**6 inch hand-operated butterfly valve for flanged plastic and steel lines**

**Who and why**
- Installers and operators of pool plant, irrigation pump houses and water treatment rooms.
- They need to shut off or throttle a 6 inch (DN150) line by hand, in one movement, and see the setting at a glance.
- Iron valves in these rooms rust and are heavy to hold up while bolting.

**Kind of product**
- A wafer butterfly valve: clamped between two pipe flanges, with no flanges of its own.

**Must fit**
- ASME B16.5 class 150, 6 inch: eight 3/4 inch studs on a 241.3 mm circle, raised face 216 mm across.
- EN 1092 PN10, DN150: eight M20 studs on a 240 mm circle, flange up to 285 mm across.
- Face to face 70 mm when clamped (EN 558 series 25).
- Pipe bores down to 140 mm; the valve's seat may not be narrower than that.

**Performance**
- 10 bar at 20 °C, tight in both directions.
- Factory tests: shell at 15 bar, seat at 11 bar.
- Water with chlorine or dilute fertiliser; under cover, with splashes.
- Firm stops at shut and fully open.
- Holds at least five settings by itself, ends included.
- At most 250 N of hand force, at full pressure.
- Released for turning by the same hand, with at most 25 N.
- Nothing may be blown out of the valve if its operating handle is taken off under pressure.

**Size and mass**
- At most 6.5 kg.
- At most 300 mm high above the pipe's axis.
- At most 350 mm reach from the valve's centre.

**Business**
- 8,000 a year.
- Factory cost at most €60, assembled and tested.
- Processes and suppliers are open.

# The design

**What 10 bar does to a 150 mm disc**

I choose a 150 mm seat, which is wider than the smallest pipe. At 10 bar the shut disc carries 1 N/mm² × π × 75² = 17.7 kN, so each of two stem bearings takes 8.8 kN. With greased bearings at a friction of 0.1, and journal radii of about 12.5 and 11 mm, that costs 8.8 × 0.1 × 23.4 = 21 N m. I allow the rest for rubber friction and take 55 N m as the design torque, to be tested. Dry, at 0.3, the bearings alone would need 62 N m, so grease is part of the design.

A worm gearbox would make the effort trivial, but it needs many turns and takes a large bite out of €60. A plain lever gives one sweep and points along the disc. With 300 mm of reach the middle of the grip lies 245 mm out, and 55 N m takes 224 N there. A 200 mm lever, held some 150 mm out, would need 370 N.

**A body that isn't iron**

The part of the ring that backs the liner runs from 83 to 110 mm radius and is 70 mm wide. Less the liner's recesses, that is about 1.05 litres: 7.6 kg in solid iron, over the limit before anything else is added. A metal casting could be cored thinner, but iron rusts in these rooms, and aluminium needs coating against chlorinated water and more machining. I use PVC. Hoop stress is 1 × 83/27, about 3 MPa. If the studs pull 80 kN together, the raised face presses on the band between 99 and 108 mm radius with 14 MPa.

The ring must be solid there, because both the liner's flanges and the pipe flanges bear on it. One moulding 27 mm thick would cool about twenty times as long as a 6 mm wall, and leave voids. Cutting 8,000 bodies a year from plate wastes most of the plate. So the body is injection moulded in two shots of the same PVC: a core of thin fins, then a second shot that fills round them. Outside the solid ring, pockets and 6 mm ribs save material. The eight holes are 23 mm at their narrowest, which lets M20 studs sit on the 240 mm circle too.

**One rubber part for seat, gasket and stem**

A seal ring in the disc's edge would use less rubber, but leaves two gaskets and two stem seals to find, and wets the body. A full EPDM liner does all of it. Its flanges are 6 mm thick in recesses 5 mm deep, so they stand 1 mm proud on each side, with 1 mm beads on top. It is compression moulded.

The disc is drawn 1.3 mm larger in radius than the seat; shrinkage should leave about 1 mm of squeeze all round. Its flat hub ends press 1 mm into pads in the liner, which keeps water off the stem. Behind that, the liner's holes grip the stem inside two steel support rings, and two O-rings of 2.5 mm cord sit in a 2.0 mm gap in the neck, squeezed 20%. The lower bearing is blind, so it has no outside leak path.

The disc is 30% glass-filled polypropylene, also in two shots. Beyond the edge of its 48 mm tube the pressure bends each wing with 5.3 kN × 21 mm = 112 N m. Three cross ribs, about 36 mm deep there, carry this at about 19 MPa.

**The stem sets the metal**

The bearing reactions start at the mouths of the bearings and move outward as the plastic beds in, to perhaps 92 mm from the axis. Half the pressure acts 32 mm from it. That gives 8.8 kN × 60 mm = 530 N m. The 24.9 mm stem with four flats at 22 mm has a section modulus of about 1,420 mm³, so it sees 373 MPa, and 410 MPa at the 11 bar seat test. Annealed 304 would yield at about 200. I take 420 stainless bar sold tempered, with 600 MPa of yield, and turn, mill and grind it without further heat treatment.

Bronze bushes would ease the bearings. The cost limit decides against them: the stem runs directly in the greased PVC, at about 10 MPa mean in the foot.

**Holding a setting under the hub**

The handle must hold against flow. Notches outside the hub would have a longer lever and smaller teeth, but the platform would have to grow along the pipe, over the flange nuts, and the teeth would collect dirt. I put a separate lock plate under the hub, with notches every 15° and crests at 33.5 mm radius. A latch slides inside the handle and enters them by 3.2 mm. At 55 N m its teeth carry 55/0.032 = 1.7 kN. If one tooth took it all, its root would see about 34 MPa in plain bending; at its top edge I estimate about 100 MPa, which is about all that moist glass-filled nylon bears. So the latch's two teeth must share the load; that is still to be tested, and if they don't, they must be made wider. Latch and plate are glass-filled nylon.

The plate's floor has the same toothed outline and lies 4 mm deep in a matching seat, so the torque goes into the body by shape and not through the four screws. The floor also covers the stem's shoulder, with a 1 mm gap. With the handle off, 10 bar on a 25 mm bore pushes with 490 N, or 123 N a screw. A lug in the hub meets the two ends of a gap in the plate: those are the stops.

A trigger under the grip pulls the latch 5.8 mm through a pin 12 mm from its pivot, which clears the notches by 2.6 mm. The spring, of 1.4 mm wire, gives about 41 N seated and 61 N drawn back. Fingers push about 50 mm from the pivot, so they need 61 × 11.6/50 = 14 N, without friction.

The handle is moulded in the same glass-filled nylon as the latch, the trigger in ABS. A sintered stainless insert in the hub takes the stem's 14 mm square, stands on the stem's end and reaches up to the washer, so the M8 bolt clamps only metal. A snap-on polypropylene cap covers the bolt. O-rings, pins, screws, washers and bolt are standard bought parts.

**Putting it together**

The support rings go into the liner, and the liner is folded into the body. Seat, pads and both bearings are greased, and the disc is pushed between the pads. The stem, with its O-rings on, is pushed through neck, liner and disc. The lock plate goes over its shoulder and is screwed down. The handle is built apart: spring into latch, trigger pinned to latch, both up into the handle, then the pivot pin and two keeper washers with screws. With the trigger squeezed it drops onto the stem; washer, bolt and cap follow.

**Check against the brief**

- Flanges: met, 23 mm holes on 241.3 mm. The platform clears a 285 mm flange by about 13 mm, the trigger by about 15 mm.
- Face to face: met clamped, at 70 mm. Free, the beads measure 74 mm, so the flanges must be spread to slip the valve in.
- Pipe bore: met at 140 mm only if the valve is centred within 2 mm. The stud holes don't ensure that, so the disc must be swung before the nuts are tightened. It sweeps 136 mm where it leaves the body; the seat is 150 mm, and 142 mm between its pads.
- 10 bar both ways, and the 15 and 11 bar tests: to be tested.
- Chlorine, fertiliser and splashes: to be tested.
- Stops: present at 0 and 90°. I estimate that the lug's spoke would start to yield near 70 N m in ABS, and does so beyond 140 N m in the glass-filled nylon; to be tested.
- Settings: seven; holding them against the full torque is to be tested.
- Grip force: 224 N by calculation; to be tested with the torque.
- Release: 14 N by calculation; friction to be tested.
- Nothing blown out: held by the lock plate; to be tested.
- Mass: estimated at 5.9 kg; to be weighed.
- Height: met, 267 mm of at most 300. Reach: met, 300 mm of at most 350.
- Cost: not costed; parts, moulds, assembly and tests must be priced against the €60 before release. Moulded bearings, two-shot mouldings and the plain lever serve it.

A weak spot I accept: the disc's tube covers about 40% of the bore when open. Two others stay open. The bearing mouths are loaded well above the mean until they bed in; that peak has yet to be worked out, and if the PVC can't bear it, the stem needs bushes after all. The notch flanks lean 15°, so at full torque they push the latch back with 1.7 kN × tan 15° = 460 N against the spring's 41 N, and friction must hold the rest. If it doesn't, the flanks must lean less. Pulling the handle hard while it is latched would bring ABS at the latch's guides to an estimated 34 MPa against 42, and at 55 N m the tip would give an estimated 22 mm. That margin of 1.2 is too thin, as a lever that snaps can throw its user over, so the handle is moulded in the latch's glass-filled nylon. This is over twice as strong even when moist, which makes the margin about 2.5 at the same stress. It is also about twice as stiff: the tip gives some 11 mm, but the guides may share the load less evenly. Before release the handle must stand a hard pull while latched. All strength sums treat the two shots as fused, so the first bodies and discs must be cut up and the pieces broken to prove it: they may not part where the shots meet.

design.py (build123d, millimetres) builds the pieces and their assembly, and ends with product, the parts list, where each made piece names the folder of its shop programs. Its other words: bodies: what moves as one, the first standing still; joins: how the copies of a body hold; joints: a tree, each at 0 in the pose drawn; after: joints that move first; holds_by: the pair that keeps a setting, or hand, or load; stops: copies that meet at the end of a range; loops: pins that close a linkage; springs: their two ends; order: each copy with the way it comes from, and how far; show: about six seconds of the product at work; stands: false if it is held, hung or bolted down; mounted: what a wall, door or bench holds; along: threaded on before the wire is fixed; part_of: the larger machine; yearly: how many are made in a year; spec: the ratings, loads, sizes and flows of such a product; turn: leaves its place by turning. Part 1 of 2:

FILE: design.py
"""The pipe runs along y and the stem along z; heights count from the pipe's axis.
What turns with the stem is drawn shut, with the handle toward -x."""
from functools import cache
from math import cos, radians, sin, tan

from build123d import *


DRAFT, RIB_DRAFT = 1, 0.6
PLAY, MOULDED_FIT, RUN_FIT, PRESS_FIT, SEATED = 0.3, 0.2, 0.1, 0.05, 0.03
TRAVEL, STEPS = 90, 6
STEP = TRAVEL / STEPS
OPENING = STEP

# Body: the bolt holes suit flanges to ASME B16.5 class 150, 6 inch, and EN 1092 PN10, DN150; its width is that of EN 558 series 25
BODY_R, BODY_W, BODY_EDGE = 143, 70, 0.5
BOLT_CIRCLE, BOLTS, BOLT_HOLE, BOLT_BOSS = 241.3, 8, 23, 34
POCKET_R, POCKET_CORNER, RIM, RIB, NECK_RIB = 110, 2.5, 8, 6, 22
SHOULDER_SLOPE, SHOULDER_RIB_X, NECK_R, FOOT_R = 58, 55.5, 22, 20
PLATFORM_L, PLATFORM_W, PLATFORM_Z, PLATFORM_T = 170, 110, 175, 19
PLATFORM_END_R, PLATFORM_CORNER, PLATFORM_EDGE = 120, 10, 1.5
TICK_R, TICK_L, TICK_W, TICK_DEPTH = 48, 8, 1.2, 0.5
WEB, NECK_BORE, FOOT_BORE, FOOT_Z = 4, 25, 22, -125
LEAD_L, LEAD_ANGLE = 2, 20  # of all that leads a seal in

# Body core: the solid body is too thick for one shot, whose walls may be 6 at most.
# It is moulded over this first shot of the same PVC, to which it fuses
SKIN, FACE_SKIN, SEAT_FIN, FACE_FIN, RIM_FIN = 2.5, 3.5, (88.5, 95), (101.5, 107), 3.5
FIN, NECK_FIN_PITCH, BOLT_FIN_ARC, SHOULDER_FIN, SLEEVE_END, DECK_Z, DECK_T = 4.5, 9.5, 8, (40, 98), 133.5, 165, 7

# Lock plate: a toothed cup under the hub, which holds the stem in. Its outline is given at the platform's top
CREST_R, NOTCH_DEPTH, NOTCH_W, NOTCH_FLANK, TOOTH_CORNER, NOTCHES = 33.5, 3.5, 4.5, 15, 0.7, 14
PLATE_TOP, PLATE_WALL, PLATE_HUB_R, PLATE_RIBS = 204, 4, 13, 4
SCREW_D, SCREW_L, SCREW_PILOT, SCREW_HOLE, SCREW_R = 4.8, 16, 3.8, 5.3, 19.5
ROOT_R, PLATE_Z = CREST_R - NOTCH_DEPTH, PLATFORM_Z - PLATE_WALL

# Liner
BORE_R, MOUTH_R, PAD_Z, FACE_R, LINER_W = 75, 81, 71, 99, 72
BEADS, BEAD_R, BEAD_PITCH, BEAD_W, BEAD_H = 3, 86.5, 5, 3, 1
LINER_WALL, LINER_PAD, LINER_FLANGE, SEAT_W, FLARE = 8, 10, 6, 16, 2
NECK_HOLE, FOOT_HOLE = 24, 20.5
RING_D, RING_BORE, RING_H = 35, 30, 3
BACK_R, BACK_Z, RECESS_Y = BORE_R + LINER_WALL, PAD_Z + LINER_PAD, LINER_W / 2 - LINER_FLANGE

# Disc: a shell moulded over a ribbed core of the same glass-filled PP, to which it fuses
DISC_EDGE, DISC_RIM, DISC_WEB, FIELD_R, TUBE_R = 5, 14, 9, 59, 24
DISC_RIB, DISC_RIB_PITCH, DISC_RIB_X, DISC_RIB_CROWN = 9, 32, 10, 1.5
BADGE_D, BADGE_LINE, BADGE_H = 21, 1.5, 0.5
RIM_SQUEEZE, HUB_SQUEEZE = 1.3, 1  # the core holds the shell near the mould's size; shrinkage takes 0.3 off the rim
SHELL, CORE_R, CORE_AF, CORE_RIB, CORE_GATE, GATE_PAD, DRIVE_CORNER = 3, 69, 28, 3.5, 2.5, 5, 3
FIN_Z = (8, 16, 24, DISC_RIB_PITCH, 41, 50, 59, 67)
KEY_D, KEY_R, KEY_ANGLES = 5, 52, (18, 55)  # holes that tie the shell's two sides together
DISC_R, DISC_Z = BORE_R + RIM_SQUEEZE, PAD_Z + HUB_SQUEEZE

# Stem: it runs greased in the body. Its top square is 14 across flats, as in ISO 5211
STEM_D, FOOT_D, HEAD_D = NECK_BORE - RUN_FIT, FOOT_BORE - MOULDED_FIT, 18 - RUN_FIT
STEM_TOP, COLLAR_Z, STEM_CHAMFER = 223, 170, 0.5
DRIVE_AF, DRIVE_Z0, DRIVE_Z1, HEAD_AF, HEAD_Z, RUN_OUT_R, SOCKET_CORNER = 22, -70, 62, 14, 205, 8, 1.5
ORING_BORE, ORING_CORD, GROOVE_W, ORING_Z = 21, 2.5, 3.3, (150, 160)
TAP_DRILL, TAP_PITCH, TAP_DEPTH, DRILL_DEPTH = 6.8, 1.25, 17, 22
BOLT_D, BOLT_L, BOLT_AF, BOLT_HEAD, BOLT_CLEAR = 8, 35, 13, 5.3, 9
WASHER_D, WASHER_T, WASHER_BORE = 24, 2, 8.4
TIP_D = FOOT_D - 2 * (-FOOT_Z - LEAD_L - BORE_R) * tan(radians(RIB_DRAFT))

# Handle
HUB_Z0, HUB_Z1, HUB_R0, HUB_R1, BOSS_R, BOSS_Z = 176, 237, 40, 35, 25, 240
REACH, TIP_Z0, TIP_Z1, HEEL_X, HEEL_Z = 300, 209, 235.5, -43, 189
ARM_W, TIP_W, ARM_LEAN, EDGE_R = 46, 24, 7, 2.5
GRIPS, GRIP_X, GRIP_PITCH, GRIP_W, GRIP_DEPTH, GRIP_MARGIN = 7, -209, 12, 6.5, 1.2, 3.5
PIVOT_X, PIVOT_Z, PIN_D, PIVOT_L = -201, 222, 4, 35
WALL, HANDLE_RIB, GUIDE_RIB, GUIDE_X, GUIDE_Z = 3.5, 2.5, 4, (-80, -181), 212
NOSE_GUIDE_X, NOSE_GUIDE_RIB, FIRST_GUIDE_PLAY, GUIDE_CORNER = (-31, -39, -47), 4.5, 0.4, 5
PAD_L = 4.5 * PIN_D  # the pads round the pivot pin keep over 2 d from its centre to their edges
LUG_R, LUG_Z, LUG_HALF = 22.5, 180, 25  # the stop lug in the hub
POINTER_R, POINTER_H = 3, 6
INSERT_AF, INSERT_H, INSERT_CORNER, SPIGOT_D, SEAT_D, SEAT_H = 24, 31, 3, 19, 22, 1.5
POST_D, POST_X, KEEPER_D, KEEPER_T = 9.5, (-107, -170), 15, 1.2
WASHER_Z = BOSS_Z + SEAT_H

# Trigger: its sizes count from the pivot
TRIGGER_W, TRIGGER_EYE_R, FINGER_R, BACK_SLOPE, PIP_AT, PIP_R = 24, 7, 104, 37, 61, 1.5
TRIGGER_TIP, TRIGGER_HEEL = [(-69, -64), (-63, -64)], [(0, -31.5), (0.5, -29), (13, -22)]
TRIGGER_WALL, CHEEK, TRIGGER_BACK, LINK_ARM, SWING, SQUEEZED_X = 3, 4, 90, 12, 28, -55
LINK_L = 28  # the link pin stands out of both cheeks, so that the handle's walls keep it in
LINK_X, LINK_Z = LINK_ARM * sin(radians(SWING / 2)), -LINK_ARM * cos(radians(SWING / 2))
STROKE = 2 * LINK_X

# Latch: a block that slides in the handle and sets its teeth into the lock plate
NOSE_W, NOSE_X, NOSE_Z, NOSE_RIB, NOSE_RIB_H = 34, -89, 176.5, 6, 1.5
BAR_W, BAR_X, BAR_Z0, BAR_Z1, LATCH_WALL, TEETH, CELLS = 19, -183, 205, 220, 3, 2, 3
TAIL_W, TAIL_H, PRONG, EYE_W, EYE_H, POST_SLOT = 15, 11, 4.5, 4.2, 5, 11
SPRING_D, SPRING_WIRE, SPRING_COILS, SPRING_L, SPRING_FREE, SPRING_X, SPRING_Z = 11, 1.4, 11, 35, 47, -152, 214
POCKET_SLACK = 1  # the spring's pocket is so much longer than the spring as fitted

# Cap
CAP_H, CAP_D0, CAP_D1, CAP_CORNER, CAP_COLLAR_D, CAP_COLLAR_H = 26.5, 25.5, 23.5, 5, 28, 5.5
CAP_WALL, BARB, FINGER_W, FINGER_L, SLIT = 2, 0.4, 7, 13, 1.3

UP = (Align.CENTER, Align.CENTER, Align.MIN)
DOWN = (Align.CENTER, Align.CENTER, Align.MAX)


def polar(r, angle):
    return r * cos(radians(angle)), r * sin(radians(angle))


def lean(height, angle=DRAFT):
    return height * tan(radians(angle))


def looking_up(z):
    return Plane.XY.offset(z)


def looking_down(z):
    return Plane((0, 0, z), x_dir=(1, 0, 0), z_dir=(0, 0, -1))


def looking_back(y):
    return Plane((0, y, 0), x_dir=(-1, 0, 0), z_dir=(0, 1, 0))


def strip(x0, x1, width, mode=Mode.ADD):
    """A rectangle on the sketch's x axis."""
    with Locations(((x0 + x1) / 2, 0)):
        Rectangle(abs(x1 - x0), width, mode=mode)


def drafted(sketch, height, angle=RIB_DRAFT, mode=Mode.ADD):
    """Extrudes a sketch with walls that lean in by the angle."""
    way, prisms = sketch.workplanes[0].z_dir, []
    for prism in extrude(amount=height, mode=Mode.PRIVATE).solids():
        base, *walls, _ = prism.faces().sort_by(Axis((0, 0, 0), way))
        prisms.append(prism.draft(walls, Plane(base.center(), z_dir=way), angle))
    add(prisms, mode=mode)


def corners(sketch):
    """The vertices at which an outline turns sharply."""
    ends = [(edge @ t, edge % t) for edge in sketch.edges() for t in (0, 1)]

    def turn(vertex):
        a, b = (way for place, way in ends if (place - Vector(vertex)).length < 1e-4)
        return a.cross(b).length

    return [vertex for vertex in sketch.vertices() if turn(vertex) > 0.1]


def body_outline(r, top):
    """A ring with two sloping shoulders."""
    x, z = polar(r, 90 - SHOULDER_SLOPE)
    x_top = x - (top - z) / tan(radians(SHOULDER_SLOPE))
    with BuildSketch(mode=Mode.PRIVATE) as outline:
        with BuildLine():
            ThreePointArc((-x, z), (0, -r), (x, z))
            Polyline((x, z), (x_top, top), (-x_top, top), (-x, z))
        make_face()
    return outline.sketch


@cache
def liner_room():
    """The body's bore with its two flats, and a recess in each face."""
    with BuildPart(mode=Mode.PRIVATE) as room:
        with BuildSketch(looking_back(-RECESS_Y)) as bore:
            Circle(BACK_R + lean(RECESS_Y, RIB_DRAFT))
            Rectangle(2 * FACE_R, 2 * (BACK_Z + lean(RECESS_Y, RIB_DRAFT)), mode=Mode.INTERSECT)
        drafted(bore, RECESS_Y)
        with BuildSketch(looking_back(-LINER_W / 2)) as recess:
            Circle(FACE_R)
        drafted(recess, LINER_FLANGE, DRAFT)
        mirror(about=Plane.XZ)
    return room.part


def wedge(middle, half, grown=0, mode=Mode.ADD):
    """A sector about the stem; grown moves its two sides outward."""
    with Locations(Rot(Z=middle) * Pos(-grown / sin(radians(half)), 0)):
        Polygon((0, 0), polar(BODY_R, -half), polar(BODY_R, half), align=None, mode=mode)


def pilot_hole(depth):
    """A cored hole for a tapping screw, from its mouth up."""
    Cone(SCREW_PILOT / 2 + lean(depth / 2, RIB_DRAFT), SCREW_PILOT / 2 - lean(depth / 2, RIB_DRAFT), depth, align=UP)


def pockets():
    """Between the radial ribs and the bolt bosses, and above the ring in both shoulders."""
    with BuildSketch(mode=Mode.PRIVATE) as plan:
        add(body_outline(BODY_R - RIM, PLATFORM_Z))
        with GridLocations(2 * SHOULDER_RIB_X, 0, 2, 1):
            Rectangle(RIB, PLATFORM_Z, align=(Align.CENTER, Align.MIN), mode=Mode.SUBTRACT)
        Circle(BODY_R, mode=Mode.SUBTRACT)
        Circle(BODY_R - RIM)
        Circle(POCKET_R, mode=Mode.SUBTRACT)
        with PolarLocations(BOLT_CIRCLE / 2, BOLTS):
            Rectangle(BOLT_BOSS, RIB, mode=Mode.SUBTRACT)
        with PolarLocations(BOLT_CIRCLE / 2, BOLTS, 180 / BOLTS):
            Circle(BOLT_BOSS / 2, mode=Mode.SUBTRACT)
        Rectangle(NECK_RIB, PLATFORM_Z, align=(Align.CENTER, Align.MIN), mode=Mode.SUBTRACT)
        fillet(corners(plan), POCKET_CORNER)
    return plan.sketch


def platform_outline(inset=0):
    with BuildSketch(mode=Mode.PRIVATE) as outline:
        Rectangle(2 * PLATFORM_L, PLATFORM_W - 2 * inset)
        for side in (-1, 1):
            with Locations((side * (PLATFORM_END_R - PLATFORM_L / 2), 0)):
                Circle(PLATFORM_END_R - inset, mode=Mode.INTERSECT)
        fillet(corners(outline), PLATFORM_CORNER - inset)
    return outline.sketch


def platform():
    under = PLATFORM_Z - PLATFORM_T
    with BuildPart(mode=Mode.PRIVATE) as slab:
        with BuildSketch(looking_up(PLATFORM_Z)):
            add(platform_outline())
        extrude(amount=-2 * PLATFORM_T)
        fillet(slab.edges().group_by(Axis.Z)[-1], PLATFORM_EDGE)
        with BuildSketch(Plane.YZ):  # the underside has draft toward both faces
            rise = lean(PLATFORM_W / 2, RIB_DRAFT)
            Polygon((-PLATFORM_W, under + rise), (0, under - rise), (PLATFORM_W, under + rise), (0, 0), align=None)
        extrude(amount=PLATFORM_L, both=True, mode=Mode.SUBTRACT)
    return slab.part


@cache
def body_blank():
    """Both shots as one, without the holes that open in the top. The rear face is like the front"""
    top = PLATFORM_Z - PLATFORM_T / 2
    with BuildPart() as body:
        with BuildSketch(Plane.XZ) as outline:
            add(body_outline(BODY_R + lean(BODY_W / 2, RIB_DRAFT), top))
        drafted(outline, BODY_W / 2)
        with BuildSketch(looking_back(-BODY_W / 2)) as holes:
            with PolarLocations(BOLT_CIRCLE / 2, BOLTS, 180 / BOLTS):
                Circle(BOLT_HOLE / 2 + lean(BODY_W / 2, RIB_DRAFT))
        drafted(holes, BODY_W / 2, mode=Mode.SUBTRACT)
        with BuildSketch(looking_back(-BODY_W / 2)) as front:
            add(pockets())
        drafted(front, (BODY_W - WEB) / 2, mode=Mode.SUBTRACT)
        chamfer([e for e in body.faces().sort_by(Axis.Y)[0].edges() if e.center().Z < top - 1], BODY_EDGE)
        mirror(about=Plane.XZ)
        add(platform())
        # stem tubes above and below the waterway
        Cylinder(NECK_R, top, align=UP)
        Cylinder(FOOT_R, BODY_R - RIM / 2, align=DOWN)
        add(liner_room(), mode=Mode.SUBTRACT)
    return body.part


def notches(count, middle, play=0):
    """A row of tapered notches; with play, the latch's teeth."""
    inner, outer = ROOT_R + (PLAY if play else 0), CREST_R + 1
    half = [NOTCH_W / 2 - play + lean(r - CREST_R, NOTCH_FLANK) for r in (inner, outer)]
    with BuildSketch(mode=Mode.PRIVATE) as row:
        with PolarLocations(0, count, middle - (count - 1) * STEP / 2, count * STEP):
            Polygon((inner, -half[0]), (outer, -half[1]), (outer, half[1]), (inner, half[0]), align=None)
    return row.sketch


def plate_outline():
    """Notches all round, but for the gap in which the handle's lug swings."""
    with BuildSketch(mode=Mode.PRIVATE) as outline:
        Circle(CREST_R)
        add(notches(NOTCHES, 180 + TRAVEL / 2), mode=Mode.SUBTRACT)
        fillet(corners(outline), TOOTH_CORNER)
    return outline.sketch


def plate_floor(play=0):
    """The part of the lock plate that lies in the platform; with play, its seat."""
    with BuildPart(mode=Mode.PRIVATE) as floor:
        with BuildSketch(looking_down(PLATFORM_Z)) as plan:
            add(plate_outline().mirror(Plane.XZ))
            if play:
                offset(amount=play)
        drafted(plan, PLATE_WALL)
    return floor.part


@cache
def top_holes():
    """What is cored from the body's top."""
    with BuildPart(mode=Mode.PRIVATE) as holes:
        # the lock plate's seat has the plate's own teeth, so that its screws take no torque
        add(plate_floor(RUN_FIT / 2))
        with Locations(looking_down(PLATE_Z)):
            with PolarLocations(SCREW_R, 4):
                pilot_hole(SCREW_L - PLATE_WALL + 1)
            flare = lean(LEAD_L, LEAD_ANGLE)  # lead-in for the O-rings
            Cone(NECK_BORE / 2 + flare, NECK_BORE / 2 - flare, 2 * LEAD_L, align=UP)
        with BuildSketch(looking_down(PLATFORM_Z)):  # a tick for each notch, under the hub's pointer
            with PolarLocations(TICK_R, STEPS + 1, -TRAVEL, TRAVEL + STEP):
                Rectangle(TICK_L, TICK_W)
        extrude(amount=TICK_DEPTH)
        with BuildSketch(looking_down(-BORE_R)) as bearing:  # the blind lower bearing is moulded to size; the stem's foot has its taper
            Circle(FOOT_BORE / 2)
        drafted(bearing, -FOOT_Z - BORE_R)
    return holes.part


def body_core_holes():
    """Room for the second shot round both bearings and the four screws."""
    with BuildPart(mode=Mode.PRIVATE) as holes:
        with BuildSketch(looking_down(PLATFORM_Z)) as neck:
            Circle(NECK_BORE / 2 + FACE_SKIN)
        drafted(neck, PLATFORM_Z - BORE_R)
        with BuildSketch(looking_down(PLATFORM_Z)) as cross:
            with PolarLocations(0, 2, 0, 180):
                SlotCenterToCenter(2 * SCREW_R, SCREW_PILOT + FACE_SKIN)
        drafted(cross, PLATFORM_T)
        with BuildSketch(looking_down(-BORE_R)) as foot:
            Circle(FOOT_BORE / 2 + SKIN)
        drafted(foot, SKIN - FOOT_Z - BORE_R)
    return holes.part


@cache
def make_body_core():
    """The floor of the pockets, with a fin in each thick place. The second mould grips it by that floor and the bolt holes"""
    rim = BODY_R - RIM / 2
    with BuildPart() as core:
        # a sleeve round each bearing
        with BuildSketch(Plane.XZ) as reach:
            Circle(SLEEVE_END)
            Rectangle(2 * NECK_R, DECK_Z, align=(Align.CENTER, Align.MIN))
            Circle(SEAT_FIN[0] + 1, mode=Mode.SUBTRACT)
        drafted(reach, NECK_R)
        with BuildPart(mode=Mode.INTERSECT):
            Cylinder(NECK_R - SKIN, PLATFORM_Z, align=UP)
            Cylinder(FOOT_R - SKIN, PLATFORM_Z, align=DOWN)
        with BuildSketch(Plane.XZ) as floor:
            add(body_outline(rim, DECK_Z))
            Circle(SEAT_FIN[0] + 1, mode=Mode.SUBTRACT)
            with PolarLocations(BOLT_CIRCLE / 2, BOLTS, 180 / BOLTS):
                Circle(BOLT_HOLE / 2, mode=Mode.SUBTRACT)
        drafted(floor, WEB / 2)
        with BuildSketch(Plane.XZ) as seat_fin:  # behind the liner's flange
            Circle(SEAT_FIN[1])
            Circle(SEAT_FIN[0], mode=Mode.SUBTRACT)
        drafted(seat_fin, RECESS_Y - FACE_SKIN)
        with BuildSketch(Plane.XZ) as fins:
            # in the rim and the flange face; outside each bolt hole; in the shoulders, the neck rib and the top of the shoulder ribs
            for inner, outer in ((rim - RIM_FIN / 2, rim + RIM_FIN / 2), FACE_FIN):
                Circle(outer)
                Circle(inner, mode=Mode.SUBTRACT)
            with PolarLocations(0, BOLTS, 180 / BOLTS - BOLT_FIN_ARC / 2):
                SlotArc(Edge.make_circle(rim - RIM_FIN / 2, end_angle=BOLT_FIN_ARC), FIN)
            with Locations(Rot(Z=90 - SHOULDER_SLOPE) * Pos(rim, sum(SHOULDER_FIN) / 2)):
                SlotCenterToCenter(SHOULDER_FIN[1] - SHOULDER_FIN[0], RIM_FIN, rotation=90)
            with Locations((NECK_FIN_PITCH / 2, DECK_Z)):
                Rectangle(FIN, DECK_Z - FACE_FIN[1] + 1, align=(Align.CENTER, Align.MAX))
            with Locations((SHOULDER_RIB_X, DECK_Z)):
                Rectangle(RIM_FIN, DECK_T, align=(Align.CENTER, Align.MAX))
            mirror(about=Plane.YZ)
        drafted(fins, BODY_W / 2 - FACE_SKIN)
        with BuildPart():  # a deck inside the platform
            with BuildSketch(Plane.XZ) as deck:
                with Locations((0, DECK_Z)):
                    Rectangle(PLATFORM_L, DECK_T)
            drafted(deck, PLATFORM_W / 2)
            with BuildSketch():
                add(platform_outline(FACE_SKIN))
            extrude(amount=PLATFORM_Z, mode=Mode.INTERSECT)
        with BuildSketch(looking_back(-BODY_W / 2)) as inlet:  # the second shot enters here
            with Locations((0, -BODY_R)):
                Rectangle(RIB, 2 * RIM)
        drafted(inlet, BODY_W / 2, mode=Mode.SUBTRACT)
        mirror(about=Plane.XZ)
        add(body_core_holes(), mode=Mode.SUBTRACT)
    return core.part


def make_body():
    with BuildPart() as body:
        add(body_blank())
        add(make_body_core(), mode=Mode.SUBTRACT)
        add(top_holes(), mode=Mode.SUBTRACT)
        Cylinder(NECK_BORE / 2, PLATFORM_Z, align=UP, mode=Mode.SUBTRACT)
    return body.part


def waterway():
    """The liner's bore: a land for the disc, flared toward both faces, with a flat pad at each hub."""
    with BuildPart(mode=Mode.PRIVATE) as way:
        with BuildSketch():
            Polygon((0, 0), (BORE_R, 0), (BORE_R, SEAT_W / 2), (BORE_R + FLARE, RECESS_Y), (MOUTH_R, LINER_W / 2), (0, LINER_W / 2), align=None)
            mirror(about=Plane.XZ)
        revolve(axis=Axis.Y)
        Box(2 * FACE_R, 2 * LINER_W, 2 * PAD_Z, mode=Mode.INTERSECT)
    return way.part


def make_liner():
    with BuildPart() as liner:
        add(liner_room())
        # gasket beads on both faces
        with BuildSketch():
            for x in (BEAD_R + k * BEAD_PITCH for k in range(BEADS)):
                with BuildLine():
                    bead = SagittaArc((x - BEAD_W / 2, LINER_W / 2), (x + BEAD_W / 2, LINER_W / 2), BEAD_H)
                    Line(bead @ 0, bead @ 1)
                make_face()
            mirror(about=Plane.XZ)
        revolve(axis=Axis.Y)
        add(waterway(), mode=Mode.SUBTRACT)
        Cylinder(NECK_HOLE / 2, FACE_R, align=UP, mode=Mode.SUBTRACT)
        Cylinder(FOOT_HOLE / 2, FACE_R, align=DOWN, mode=Mode.SUBTRACT)
        # grooves for the support rings
        with BuildSketch(looking_up(BACK_Z - RING_H), looking_down(RING_H - BACK_Z)):
            Circle(RING_D / 2)
            Circle(RING_BORE / 2, mode=Mode.SUBTRACT)
        extrude(amount=2 * RING_H, mode=Mode.SUBTRACT)
    return liner.part


def make_support_ring():
    with BuildPart() as ring:
        Cylinder(RING_D / 2, RING_H, align=UP)
        Hole(RING_BORE / 2)
    return ring.part

def disc_ribs(width, shell=0):
    """Three cross ribs that fall from the tube to the rim."""
    root = (TUBE_R ** 2 - DISC_RIB_X ** 2) ** 0.5 - 0.5 - shell
    with BuildPart(mode=Mode.PRIVATE) as ribs:
        for z in (-DISC_RIB_PITCH, 0, DISC_RIB_PITCH):
            end = ((FIELD_R + 2) ** 2 - max(abs(z) - DISC_RIB / 2, 0) ** 2) ** 0.5
            with BuildPart():
                with BuildSketch(Plane.XZ) as bar:
                    with Locations((0, z)):
                        Rectangle(2 * DISC_R, width)
                    Circle(FIELD_R + 1.5, mode=Mode.INTERSECT)
                drafted(bar, TUBE_R)
                mirror(about=Plane.XZ)
                with BuildSketch():
                    with BuildLine():
                        crown = SagittaArc((end, DISC_RIM / 2 - 1 - shell), (DISC_RIB_X, root), -DISC_RIB_CROWN)
                        Polyline(crown @ 1, (0, root), (0, 0), (end, 0), crown @ 0)
                    make_face()
                    mirror(about=Plane.XZ)
                    mirror(about=Plane.YZ)
                extrude(amount=DISC_R, both=True, mode=Mode.INTERSECT)
    return ribs.part


def flats(across, z_end, z_ramp):
    """What four flats take off the stem, from z_end to a ramp that leads the round behind them through a seal."""
    x, depth = across / 2, STEM_D / 4
    run = lean(depth, 90 - LEAD_ANGLE) * (1 if z_ramp > z_end else -1)
    with BuildPart(mode=Mode.PRIVATE) as cut:
        with BuildSketch(*[Plane.XZ.rotated((0, 0, turn)) for turn in range(0, 360, 90)]) as side:
            Polygon((x, z_end), (x, z_ramp), (x + depth, z_ramp + run), (x + depth, z_end), align=None)
            fillet(side.vertices().sort_by_distance((x, z_ramp, 0))[0], RUN_OUT_R)
        extrude(amount=STEM_D / 2, both=True)
    return cut.part


def disc_mouth():
    """A round mouth in the upper hub takes the end of the stem's flats, and its cone leads the stem in"""
    r, low, cone = (STEM_D + MOULDED_FIT) / 2, DRIVE_Z1 - LEAD_L, 3 * LEAD_L
    with BuildPart(mode=Mode.PRIVATE) as mouth:
        with BuildSketch(Plane.XZ):
            Polygon((0, DISC_Z), (0, low - cone), (r - lean(cone, LEAD_ANGLE), low - cone), (r, low), (r + lean(DISC_Z - low), DISC_Z), align=None)
        revolve(axis=Axis.Z)
    return mouth.part


@cache
def disc_form():
    with BuildPart(mode=Mode.PRIVATE) as disc:
        # bevelled rim with a rounded sealing edge, round a sunken field
        with BuildSketch():
            with BuildLine():
                Polyline((DISC_R - DISC_EDGE / 2, DISC_EDGE / 2), (FIELD_R + 1, DISC_RIM / 2), (FIELD_R - 1, DISC_WEB / 2), (0, DISC_WEB / 2), (0, 0))
                mirror(about=Plane.XZ)
                ThreePointArc((DISC_R - DISC_EDGE / 2, DISC_EDGE / 2), (DISC_R, 0), (DISC_R - DISC_EDGE / 2, -DISC_EDGE / 2))
            make_face()
        revolve(axis=Axis.Y)
        Cylinder(TUBE_R, 2 * DISC_R)
        Box(3 * DISC_R, 3 * TUBE_R, 2 * DISC_Z, mode=Mode.INTERSECT)
        add(disc_ribs(DISC_RIB))
        with BuildPart():  # round badge on each side of the tube
            with BuildSketch(Plane.XZ) as badge:
                Circle(BADGE_D / 2 + lean(TUBE_R))
                Circle(BADGE_D / 2 - BADGE_LINE - lean(TUBE_R), mode=Mode.SUBTRACT)
            drafted(badge, TUBE_R + 1, DRAFT)
            mirror(about=Plane.XZ)
            Cylinder(TUBE_R + BADGE_H, 2 * BADGE_D, mode=Mode.INTERSECT)
        with Locations(looking_back(TUBE_R + BADGE_H)):  # the gate's pad, in the rear badge
            Cylinder(GATE_PAD / 2, 2, align=DOWN)
    return disc.part


@cache
def disc_core_form():
    """A square tube with fins, a plate and three ribs"""
    with BuildPart(mode=Mode.PRIVATE) as core:
        with BuildSketch(Plane.XZ) as fins:
            with Locations((0, 0), *[(0, side * z) for z in FIN_Z for side in (-1, 1)]):
                Rectangle(2 * TUBE_R, CORE_RIB)
        drafted(fins, TUBE_R)
        Cylinder(TUBE_R - SHELL, 2 * DISC_R, mode=Mode.INTERSECT)
        with BuildSketch(Plane.XZ) as tube:
            Rectangle(CORE_AF, 2 * DISC_R)
        drafted(tube, CORE_AF / 2)
        with BuildSketch(Plane.XZ):
            Circle(CORE_R)
            with Locations([polar(KEY_R, turn + side * a) for a in KEY_ANGLES for side in (-1, 1) for turn in (0, 180)]):
                Circle(KEY_D / 2, mode=Mode.SUBTRACT)
        extrude(amount=DISC_WEB / 2 - SHELL)
        mirror(about=Plane.XZ)
        add(disc_ribs(CORE_RIB, SHELL))
        Box(3 * DISC_R, 3 * TUBE_R, 2 * DISC_Z, mode=Mode.INTERSECT)
    return core.part


def make_disc():
    with BuildPart() as disc:
        add(disc_form())
        add(disc_core_form(), mode=Mode.SUBTRACT)
    return disc.part


def make_disc_core():
    with BuildPart() as core:
        add(disc_core_form())
        add(disc_mouth(), mode=Mode.SUBTRACT)
        with BuildSketch():
            RectangleRounded(DRIVE_AF + RUN_FIT, DRIVE_AF + RUN_FIT, DRIVE_CORNER)
        extrude(amount=DISC_Z, both=True, mode=Mode.SUBTRACT)
    return core.part


def make_stem():
    c, tip, foot, shank, head = STEM_CHAMFER, TIP_D / 2, FOOT_D / 2, STEM_D / 2, HEAD_D / 2
    with BuildPart() as stem:
        with BuildSketch(Plane.XZ):
            Polygon((0, FOOT_Z), (tip - lean(LEAD_L, LEAD_ANGLE), FOOT_Z), (tip, FOOT_Z + LEAD_L), (foot, -BORE_R), (foot, DRIVE_Z0),
                    (shank, DRIVE_Z0 + lean(shank - foot, 90 - LEAD_ANGLE)), (shank, COLLAR_Z - c), (shank - c, COLLAR_Z),
                    (head, COLLAR_Z), (head, STEM_TOP - c), (head - c, STEM_TOP), (0, STEM_TOP), align=None)
            with Locations([(ORING_BORE / 2, z) for z in ORING_Z]):
                Rectangle(ORING_CORD, GROOVE_W, align=(Align.MIN, Align.CENTER), mode=Mode.SUBTRACT)
        revolve(axis=Axis.Z)
        add(flats(DRIVE_AF, DRIVE_Z0, DRIVE_Z1), mode=Mode.SUBTRACT)
        add(flats(HEAD_AF, STEM_TOP, HEAD_Z - LEAD_L), mode=Mode.SUBTRACT)
        with Locations((0, 0, STEM_TOP)):
            Hole(TAP_DRILL / 2, DRILL_DEPTH)
            CounterSinkHole(BOLT_D / 2, BOLT_D / 2 + c, TAP_DEPTH, 90)
    return stem.part


def plate_room():
    """The cells in the lock plate, and the gap whose two ends are the stops."""
    gap = (TRAVEL / 2, TRAVEL / 2 + LUG_HALF)
    with BuildPart(mode=Mode.PRIVATE) as room:
        with BuildSketch(looking_up(PLATFORM_Z)) as plan:
            Circle(ROOT_R - PLATE_WALL)
            wedge(*gap, PLATE_WALL, Mode.SUBTRACT)
            with PolarLocations(0, PLATE_RIBS, 180 - TRAVEL / 4, 2 * TRAVEL):  # each rib backs a notch
                strip(0, ROOT_R, LATCH_WALL, Mode.SUBTRACT)
            with BuildSketch():
                Circle(HUB_R0)
                wedge(*gap, SEATED, Mode.INTERSECT)
            Circle(PLATE_HUB_R, mode=Mode.SUBTRACT)
        drafted(plan, PLATE_TOP - PLATFORM_Z, -RIB_DRAFT)
    return room.part


def plate_bore():
    with BuildPart(mode=Mode.PRIVATE) as bore:
        with BuildSketch(looking_down(PLATE_TOP)) as mouth:
            Circle((HEAD_D + MOULDED_FIT) / 2)
        drafted(mouth, PLATE_TOP - PLATE_Z, -RIB_DRAFT)
    return bore.part


def make_lock_plate():
    """Its floor lies in the platform, over the stem's shoulder, and its hub bears the stem close under the handle."""
    with BuildPart() as plate:
        with BuildSketch(looking_up(PLATFORM_Z)) as outline:
            add(plate_outline())
        drafted(outline, PLATE_TOP - PLATFORM_Z)
        add(plate_room(), mode=Mode.SUBTRACT)
        add(plate_floor())
        add(plate_bore(), mode=Mode.SUBTRACT)
        with Locations((0, 0, PLATFORM_Z)), PolarLocations(SCREW_R, 4):
            Hole(SCREW_HOLE / 2)
    return plate.part


def arm_bottom(x):
    return HEEL_Z + (TIP_Z0 - HEEL_Z) * (HEEL_X - x) / (REACH + HEEL_X)


def handle_form(inset=0):
    """Hub and arm as one solid, from the platform up; with an inset, what lies that far under the skin."""
    height, low = HUB_Z1 - HUB_Z0 + 2, HUB_Z0 - 1
    spread = lean(HUB_Z1 - low, ARM_LEAN) - inset
    with BuildPart(mode=Mode.PRIVATE) as form:
        with BuildSketch(looking_up(low)):
            Polygon((-REACH - 20, -TIP_W / 2 - spread), (0, -ARM_W / 2 - spread), (0, ARM_W / 2 + spread), (-REACH - 20, TIP_W / 2 + spread), align=None)
        extrude(amount=height, taper=ARM_LEAN)
        with Locations((0, 0, low)):
            Cone(HUB_R0 - inset, HUB_R1 - inset, height, align=UP, rotation=(0, 0, 180))
        with BuildSketch(Plane.XZ):
            Polygon((inset - REACH - 2, low), (2 * HUB_R0, low), (2 * HUB_R0, HUB_Z1 + 1 - inset), (inset - REACH + 2, TIP_Z1 - inset), align=None)
        extrude(amount=2 * HUB_R0, both=True, mode=Mode.INTERSECT)
        steep = [e for e in form.edges() if e.bounding_box().size.Z > height / 2]
        fillet([e for e in steep if e.center().X < -REACH / 2], 2 * EDGE_R - inset / 2)
        steep = [e for e in form.edges() if e.bounding_box().size.Z > height / 2]
        fillet([e for e in steep if -HUB_R0 < e.center().X < 0], 2 * EDGE_R + inset)
        fillet(form.faces().sort_by(Axis.Z)[-1].edges(), EDGE_R - inset / 4)
    return form.part


def under_handle():
    """What lies below the handle's lower edge."""
    with BuildPart(mode=Mode.PRIVATE) as under:
        with BuildSketch(Plane.XZ) as side:
            Polygon((-2 * REACH, 0), (REACH, 0), (REACH, HUB_Z0), (HEEL_X + 5, HUB_Z0), (HEEL_X + 1, HEEL_Z), (-REACH, TIP_Z0),
                    (-REACH - 2 * EDGE_R, TIP_Z0 + 2 * EDGE_R), (-2 * REACH, TIP_Z0 + 2 * EDGE_R), align=None)
            fillet([side.vertices().sort_by_distance((x, z, 0))[0] for x, z in ((HEEL_X, HEEL_Z), (-REACH, TIP_Z0))], 2 * EDGE_R)
        extrude(amount=REACH, both=True)
    return under.part


def insert_form():
    """A square block whose spigot reaches up to the washer, so that the bolt clamps metal only"""
    with BuildPart(mode=Mode.PRIVATE) as form:
        with BuildSketch(looking_up(HEAD_Z)):
            RectangleRounded(INSERT_AF, INSERT_AF, INSERT_CORNER)
        extrude(amount=INSERT_H)
        with Locations((0, 0, WASHER_Z)):
            Cylinder(SPIGOT_D / 2, INSERT_H, align=DOWN)
    return form.part


def make_insert():
    with BuildPart() as insert:
        add(insert_form())
        with BuildSketch(looking_up(HEAD_Z)):
            RectangleRounded(HEAD_AF + RUN_FIT, HEAD_AF + RUN_FIT, SOCKET_CORNER)
        extrude(amount=STEM_TOP - HEAD_Z, mode=Mode.SUBTRACT)
        with Locations((0, 0, WASHER_Z)):
            Hole(BOLT_CLEAR / 2)
    return insert.part


def handle_ribs():
    """All that hangs from the handle's roof"""
    def hang(sketch):
        drafted(sketch, BOSS_Z - sketch.sketch.center().Z, -RIB_DRAFT)

    squeezed_z = TRIGGER_EYE_R / cos(radians(BACK_SLOPE - SWING)) + lean(SQUEEZED_X, BACK_SLOPE - SWING)
    with BuildPart(mode=Mode.PRIVATE) as ribs:
        # five bulkheads guide the latch. Three share the load of its teeth: the stiffest, above the lock plate, has more play and bears last
        for x, z, play in zip(NOSE_GUIDE_X, (HEAD_Z, HUB_Z0 - 1, HEAD_Z), (FIRST_GUIDE_PLAY, MOULDED_FIT, MOULDED_FIT)):
            with BuildSketch(looking_up(z)) as bulkhead:
                strip(x - NOSE_GUIDE_RIB / 2, x + NOSE_GUIDE_RIB / 2, 2 * HUB_R0)
            hang(bulkhead)
            add(between_guides(play, PLAY), mode=Mode.SUBTRACT)
        with BuildSketch(looking_up(GUIDE_Z)) as bulkheads:
            with Locations([(x, 0) for x in GUIDE_X]):
                Rectangle(GUIDE_RIB, 2 * HUB_R0)
        hang(bulkheads)
        add(between_guides(MOULDED_FIT, PLAY), mode=Mode.SUBTRACT)
        with BuildSketch(looking_up(BAR_Z0)) as notch:
            strip(NOSE_X, PIVOT_X, BAR_W + 2 * MOULDED_FIT)
        drafted(notch, BAR_Z1 + PLAY - BAR_Z0, mode=Mode.SUBTRACT)
        # stop lug: a box on the hub's wall that swings in the lock plate's gap
        with BuildSketch(looking_up(LUG_Z)) as lug:
            Circle(HUB_R0)
            Circle(LUG_R, mode=Mode.SUBTRACT)
            wedge(0, LUG_HALF, lean(LUG_Z - PLATFORM_Z, RIB_DRAFT), Mode.INTERSECT)
            with BuildSketch(mode=Mode.SUBTRACT):
                wedge(0, LUG_HALF, -GUIDE_RIB)
                Circle(LUG_R + GUIDE_RIB, mode=Mode.SUBTRACT)
        hang(lug)
        # socket round the insert, with spokes to the lug and to the hub's wall
        with BuildSketch(looking_up(HEAD_Z)) as socket:
            RectangleRounded(INSERT_AF + 2 * WALL, INSERT_AF + 2 * WALL, INSERT_CORNER + WALL)
            strip(0, LUG_R + 1, WALL)
            Rectangle(WALL, 2 * HUB_R0)
        hang(socket)
        # spine, which keeps the spring in the latch, and two ribs beside it that brace the socket
        with BuildSketch(looking_up(BAR_Z1 + PLAY)) as spine:
            strip(GUIDE_X[1], -INSERT_AF / 2, HANDLE_RIB)
            with GridLocations(0, INSERT_AF - WALL, 1, 2):
                strip(GUIDE_X[0], -INSERT_AF / 2, HANDLE_RIB)
        hang(spine)
        # a blade whose ramp takes the spring over from its pocket in the latch, and two posts that pass through the latch's slots
        with BuildSketch(looking_up(BAR_Z0)) as blade:
            strip(POST_X[1], SPRING_X - lean(BAR_Z1 - BAR_Z0, RIB_DRAFT), GUIDE_RIB)
        hang(blade)
        chamfer(ribs.edges().sort_by_distance((SPRING_X, 0, BAR_Z0)).filter_by(Axis.Y)[0], 2 * POCKET_SLACK)
        with BuildSketch(looking_up(BAR_Z0 - PLAY)) as posts:
            with Locations([(x, 0) for x in POST_X]):
                Circle(POST_D / 2)
        hang(posts)
        # pads for the pivot pin on both sides of the trigger, and the stop for the squeezed trigger
        with BuildSketch(looking_up(PIVOT_Z - PAD_L / 2)) as pads:
            with Locations((PIVOT_X, 0)), GridLocations(0, TRIGGER_W + 3 * PLAY + TIP_W, 1, 2):
                Rectangle(PAD_L, TIP_W)
        hang(pads)
        with BuildSketch(looking_up(PIVOT_Z + squeezed_z)) as stop:
            strip(PIVOT_X + SQUEEZED_X - HANDLE_RIB, PIVOT_X + SQUEEZED_X, ARM_W)
        hang(stop)
    return ribs.part


@cache
def handle_room():
    """The hollow in the handle."""
    with BuildPart(mode=Mode.PRIVATE) as room:
        add(handle_form(WALL))
        with Locations((0, 0, HEAD_Z + INSERT_H)):
            Cone(BOSS_R - WALL + 1, BOSS_R - WALL + 0.5, 2 * WALL, align=DOWN)
        add(handle_ribs(), mode=Mode.SUBTRACT)
        with Locations([(x, 0, BAR_Z0 - PLAY) for x in POST_X]):
            pilot_hole(TIP_Z1 - BAR_Z0 - 1)
    return room.part


def make_handle():
    with BuildPart() as handle:
        add(handle_form())
        with Locations((0, 0, BOSS_Z)):
            Cone(BOSS_R + PLAY, BOSS_R, BOSS_Z - HUB_Z1 + 1, align=DOWN)
        fillet(handle.edges().group_by(Axis.Z)[-1], 1)
        with Locations((0, 0, BOSS_Z)):  # lifts the washer, for the cap to snap under it
            Cylinder(SEAT_D / 2, SEAT_H, align=UP)
        with Locations((HUB_R0 - 1, 0, HUB_Z0 - 1)):  # pointer for the platform's ticks
            Cone(POINTER_R, POINTER_R / 6, POINTER_H, align=UP, rotation=(0, 0, 180))
        with BuildPart(mode=Mode.SUBTRACT):  # grip grooves, over the top and down both sides
            with BuildSketch(*[Pos(x, 0, arm_bottom(x) + GRIP_MARGIN) for x in (GRIP_X - k * GRIP_PITCH for k in range(GRIPS))]) as grooves:
                Rectangle(GRIP_W, 2 * ARM_W)
            drafted(grooves, HUB_Z1 - HEEL_Z, -RIB_DRAFT)
            add(handle_form(GRIP_DEPTH), mode=Mode.SUBTRACT)
        add(handle_room(), mode=Mode.SUBTRACT)
        add(under_handle(), mode=Mode.SUBTRACT)
        add(insert_form(), mode=Mode.SUBTRACT)
        with Locations((PIVOT_X, 0, PIVOT_Z)):
            Cylinder((PIN_D - PRESS_FIT) / 2, 2 * ARM_W, rotation=(90, 0, 0), mode=Mode.SUBTRACT)
    return handle.part


def trigger_back():
    """The two ends of the trigger's straight upper edge."""
    eye = Vector(polar(TRIGGER_EYE_R, 90 + BACK_SLOPE))
    return eye, eye - Vector(polar(TRIGGER_BACK, BACK_SLOPE))


def trigger_channel():
    """The hollow between the trigger's cheeks, open upward; its floor ends short of the latch's tail."""
    t, high, tip = TRIGGER_WALL, 6 * TRIGGER_EYE_R, trigger_back()[1]
    (x1, z1), (x2, z2), (x3, z3), (x4, _) = *TRIGGER_TIP, TRIGGER_HEEL[0], TRIGGER_HEEL[-1]
    with BuildPart(mode=Mode.PRIVATE) as channel:
        with BuildSketch(Plane.XZ):
            with BuildLine():
                floor = RadiusArc((x2 - 1, z2 + t), (x3 - 2 * t, z3 + t - 1), FINGER_R + t)
                Polyline(floor @ 1, (x3 - 2 * t + 1, z3 - 2 * t), (x4 + t, z3 - 2 * t), (x4 + 2 * t, high), (tip.X + t, high),
                         (tip.X + t + 1, tip.Y), (x1 + t - 1, z1 + t), floor @ 0)
            make_face()
        extrude(amount=TRIGGER_W, both=True)
        with BuildSketch(looking_up(z1)) as between:
            Rectangle(REACH, TRIGGER_W - 2 * CHEEK - 2 * lean(-z1, RIB_DRAFT))
        drafted(between, high - z1, -RIB_DRAFT, Mode.INTERSECT)
    return channel.part


def make_trigger():
    """Its origin is on the pivot."""
    eye, tip = trigger_back()
    front = polar(TRIGGER_EYE_R, SWING / 2)
    with BuildPart() as trigger:
        with BuildSketch(Plane.XZ) as side:
            with BuildLine():
                Polyline(eye, tip, *TRIGGER_TIP)
                RadiusArc(TRIGGER_TIP[-1], TRIGGER_HEEL[0], FINGER_R)
                Polyline(*TRIGGER_HEEL, front)
                ThreePointArc(front, (0, TRIGGER_EYE_R), eye)
            make_face()
            fillet(side.vertices().sort_by(Axis.X)[:3], EDGE_R)
            with Locations(eye - Vector(polar(PIP_AT, BACK_SLOPE))):  # a pip on each cheek
                Circle(PIP_R)
            Circle((PIN_D + PLAY) / 2, mode=Mode.SUBTRACT)  # clears the pivot pin's ridges
        drafted(side, TRIGGER_W / 2)
        mirror(about=Plane.XZ)
        with Locations((LINK_X, 0, LINK_Z)):
            Cylinder((PIN_D - PRESS_FIT) / 2, TRIGGER_W, rotation=(90, 0, 0), mode=Mode.SUBTRACT)
        add(trigger_channel(), mode=Mode.SUBTRACT)
    return trigger.part


def between_guides(beside=0, above=0):
    """The nose's section, with leaning sides and round upper corners; with play, its way through the handle's guides."""
    with BuildPart(mode=Mode.PRIVATE) as space:
        with BuildSketch(looking_up(PLATFORM_Z)) as plan:
            strip(NOSE_X - NOSE_RIB_H, 0, NOSE_W + 2 * beside)
        drafted(plan, BAR_Z1 + above - PLATFORM_Z)
        fillet(space.edges().filter_by(Axis.X).group_by(Axis.Z)[-1], GUIDE_CORNER)
    return space.part


def under_latch():
    """What lies below the nose and the bar."""
    with BuildPart(mode=Mode.PRIVATE) as space:
        with BuildSketch(Plane.XZ):
            Polygon((-REACH, 0), (REACH, 0), (REACH, NOSE_Z), (NOSE_X, NOSE_Z), (NOSE_X - lean(BAR_Z0 - NOSE_Z), BAR_Z0), (-REACH, BAR_Z0), align=None)
        extrude(amount=REACH, both=True)
    return space.part


def latch_hollows():
    """All that opens in the latch's top."""
    t, pocket_x = LATCH_WALL, SPRING_X - POCKET_SLACK
    with BuildPart(mode=Mode.PRIVATE) as hollows:
        with BuildSketch(looking_down(BAR_Z1)) as cells:
            strip(NOSE_X + t, 0, NOSE_W - 2 * t - 1)
            Circle(CREST_R + t + 1, mode=Mode.SUBTRACT)
            with Locations(((NOSE_X - CREST_R) / 2, 0)), GridLocations((-NOSE_X - CREST_R) / CELLS, 0, CELLS - 1, 1):
                Rectangle(HANDLE_RIB, NOSE_W, mode=Mode.SUBTRACT)
        drafted(cells, BAR_Z1 - NOSE_Z - t)
        # trough: the spring is pressed into its middle pocket first, and stays there until the handle's blade takes it over
        with BuildSketch(looking_down(BAR_Z1)) as trough:
            strip(BAR_X + t, pocket_x - t, BAR_W - 2 * t)
            strip(pocket_x, SPRING_X + SPRING_L + lean(SPRING_D, RIB_DRAFT), BAR_W - 2 * t)
            strip(SPRING_X + SPRING_L + t, NOSE_X - 1, BAR_W - 2 * t)
        drafted(trough, BAR_Z1 - BAR_Z0 - t)
        with BuildSketch(looking_up(BAR_Z0)) as slots:  # for the handle's posts and blade
            with Locations([(x + STROKE / 2, 0) for x in POST_X]):
                SlotOverall(STROKE + POST_SLOT, POST_SLOT)
            strip(POST_X[1], SPRING_X + STROKE + 1, GUIDE_RIB + 1)
        drafted(slots, BAR_Z1 - BAR_Z0, -RIB_DRAFT)
    return hollows.part


def latch_eye():
    """The short upright slot for the link pin, through both prongs."""
    with BuildPart(mode=Mode.PRIVATE) as eye:
        with BuildSketch(looking_back(-BAR_W / 2)):
            with Locations((-PIVOT_X - LINK_X, PIVOT_Z + (LINK_Z - LINK_ARM) / 2)):
                SlotOverall(EYE_H, EYE_W, rotation=90)
        extrude(amount=BAR_W)
    return eye.part

def make_latch():
    tail_x = PIVOT_X + LINK_X - EYE_W / 2 - TAIL_H / 2
    with BuildPart() as latch:
        with BuildSketch(looking_up(PLATFORM_Z)) as nose:  # its teeth grow upward as the lock plate's notches do
            strip(NOSE_X - 2 * NOSE_RIB_H, -ROOT_R, NOSE_W + 2)
            Circle(CREST_R + PLAY, mode=Mode.SUBTRACT)
            add(notches(TEETH, 180, SEATED))
            fillet([v for v in corners(nose) if abs(v.Y) < NOSE_W / 3], TOOTH_CORNER)
        drafted(nose, BAR_Z1 - PLATFORM_Z, -RIB_DRAFT)
        add(between_guides(), mode=Mode.INTERSECT)
        with BuildSketch(looking_up(BAR_Z0)) as bar:
            strip(BAR_X, NOSE_X, BAR_W)
        drafted(bar, BAR_Z1 - BAR_Z0)
        with BuildSketch(looking_up(BAR_Z0)) as prongs:
            with GridLocations(0, TAIL_W - PRONG, 1, 2):
                strip(tail_x, BAR_X + 1, PRONG)
        drafted(prongs, TAIL_H)
        for space in (under_latch(), latch_hollows(), latch_eye()):
            add(space, mode=Mode.SUBTRACT)
        with BuildSketch(looking_up(NOSE_Z)) as rib:  # on the nose's rear face
            strip(NOSE_X - NOSE_RIB_H, NOSE_X + 1, NOSE_RIB)
        drafted(rib, BAR_Z0 - NOSE_Z, -DRAFT)
    return latch.part


@cache
def cap_room():
    """The inside of the cap, and the slits that free two fingers. Their barbs have a lead-in, and snap under the washer's edge"""
    r, top, groove_z = (WASHER_D + RUN_FIT) / 2, CAP_H - CAP_WALL, SEAT_H + WASHER_T + RUN_FIT
    with BuildPart(mode=Mode.PRIVATE) as room:
        with BuildSketch(Plane.XZ) as half:
            Polygon((0, 0), (r + lean(groove_z), 0), (r, groove_z), (CAP_D0 / 2 - CAP_WALL, groove_z), (CAP_D1 / 2 - CAP_WALL, top), (0, top), align=None)
            fillet(half.vertices().group_by(Axis.Y)[-1].sort_by(Axis.X)[-1], CAP_CORNER - CAP_WALL)
        revolve(axis=Axis.Z)
        with BuildPart(mode=Mode.SUBTRACT):
            with BuildSketch(Plane.XZ):
                Polygon((r + RUN_FIT, 0), (r + RUN_FIT, SEAT_H + RUN_FIT), (r - BARB, SEAT_H - BARB), (r - BARB, SEAT_H / 2), align=None)
            revolve(axis=Axis.Z)
            Box(2 * CAP_H, FINGER_W + SLIT, CAP_H, mode=Mode.INTERSECT)
        with BuildSketch() as slits:
            with GridLocations(0, FINGER_W + SLIT, 1, 2):
                Rectangle(2 * CAP_H, SLIT)
        drafted(slits, FINGER_L)
    return room.part


def cap_form():
    with BuildPart(mode=Mode.PRIVATE) as form:
        with BuildSketch(Plane.XZ) as half:
            Polygon((0, 0), (CAP_COLLAR_D / 2, 0), (CAP_COLLAR_D / 2 - lean(CAP_COLLAR_H), CAP_COLLAR_H), (CAP_D0 / 2, CAP_COLLAR_H + 0.5),
                    (CAP_D1 / 2, CAP_H), (0, CAP_H), align=None)
            fillet(half.vertices().group_by(Axis.Y)[-1].sort_by(Axis.X)[-1], CAP_CORNER)
        revolve(axis=Axis.Z)
    return form.part


def make_cap():
    """Its origin is on its rim."""
    with BuildPart() as cap:
        add(cap_form())
        add(cap_room(), mode=Mode.SUBTRACT)
    return cap.part


def make_tube(outside, bore, length):
    """Washers and the spring."""
    with BuildPart() as tube:
        Cylinder(outside / 2, length, align=UP)
        Hole(bore / 2)
    return tube.part


def make_spring():
    return make_tube(SPRING_D, SPRING_D - 2 * SPRING_WIRE, SPRING_L)


def make_pin(length):
    """The pivot pin has three ridges at one end, 4.25 across, that bite into the handle. They are left off"""
    with BuildPart() as pin:
        Cylinder(PIN_D / 2, length, align=UP)
        chamfer(pin.edges().filter_by(GeomType.CIRCLE), 0.4)
    return pin.part


def make_o_ring():
    with BuildPart() as ring:
        Torus((ORING_BORE + ORING_CORD) / 2, ORING_CORD / 2)
    return ring.part


def make_bolt():
    with BuildPart() as bolt:
        with BuildSketch():
            RegularPolygon(BOLT_AF / 2, 6, major_radius=False)
        extrude(amount=BOLT_HEAD)
        Cylinder(BOLT_D / 2, BOLT_L, align=DOWN)
    return bolt.part


def make_screw():
    with BuildPart() as screw:
        with BuildSketch(Plane.XZ):
            Polygon((0, -SCREW_L), (0.5, -SCREW_L), (SCREW_D / 2, 3.8 - SCREW_L), (SCREW_D / 2, 0), (4.5, 0), (4.5, 2.3), (3, 4), (0, 4), align=None)
        revolve(axis=Axis.Z)
    return screw.part


VALVE = Pos(0, 0, BODY_R + lean(BODY_W / 2, RIB_DRAFT))
ROTOR = VALVE * Rot(Z=OPENING)
PIVOT = ROTOR * Pos(PIVOT_X, 0, PIVOT_Z)
KEEPER_Z = BAR_Z0 - PLAY - KEEPER_T

if __name__ == "__main__":
    ring, o_ring, keeper = make_support_ring(), make_o_ring(), make_tube(KEEPER_D, SCREW_HOLE, KEEPER_T)
    screw = make_screw()
    assembly = Compound(children=[
        VALVE * make_body(),  # Body-1
        VALVE * make_body_core(),  # Body core-1
        VALVE * make_liner(),  # Liner-1
        *[VALVE * Pos(0, 0, z) * ring for z in (BACK_Z - RING_H, -BACK_Z)],  # Support ring
        VALVE * make_lock_plate(),  # Lock plate-1
        *[VALVE * Pos(*polar(SCREW_R, a), PLATFORM_Z) * screw for a in range(0, 360, 90)],  # Platform screw
        ROTOR * make_disc(),  # Disc-1
        ROTOR * make_disc_core(),  # Disc core-1
        ROTOR * make_stem(),  # Stem-1
        *[ROTOR * Pos(0, 0, z) * o_ring for z in ORING_Z],  # O-ring
        ROTOR * make_handle(),  # Handle-1
        ROTOR * make_insert(),  # Insert-1
        PIVOT * make_trigger(),  # Trigger-1
        PIVOT * Pos(0, PIVOT_L / 2, 0) * Rot(X=90) * make_pin(PIVOT_L),  # Pivot pin-1
        PIVOT * Pos(LINK_X, LINK_L / 2, LINK_Z) * Rot(X=90) * make_pin(LINK_L),  # Link pin-1
        ROTOR * make_latch(),  # Latch-1
        ROTOR * Pos(SPRING_X, 0, SPRING_Z) * Rot(Y=90) * make_spring(),  # Spring-1
        *[ROTOR * Pos(x, 0, KEEPER_Z) * keeper for x in POST_X],  # Keeper washer
        *[ROTOR * Pos(x, 0, KEEPER_Z) * Rot(X=180) * screw for x in POST_X],  # Keeper screw
        ROTOR * Pos(0, 0, WASHER_Z) * make_tube(WASHER_D, WASHER_BORE, WASHER_T),  # Washer-1
        ROTOR * Pos(0, 0, WASHER_Z + WASHER_T) * make_bolt(),  # Bolt-1
        ROTOR * Pos(0, 0, BOSS_Z) * make_cap(),  # Cap-1
    ])


def at(place, x=0, y=0, z=0):
    return tuple((place * Pos(x, y, z)).position)


ALONG, ACROSS = (*polar(1, OPENING), 0), (*polar(1, OPENING + 90), 0)
ABOVE, BELOW = (0, 0, 1), (0, 0, -1)
SHUT, OPEN = -OPENING, TRAVEL - OPENING
PLATE_SCREWS, KEEPER_SCREWS = [f"Platform screw-{k}" for k in (1, 2, 3, 4)], ["Keeper screw-1", "Keeper screw-2"]
KEEPERS, O_RINGS = ["Keeper washer-1", "Keeper washer-2"], ["O-ring-1", "O-ring-2"]

product = {
    "name": "Wafer butterfly valve, 6 inch, with latching lever",
    "yearly": 8000,
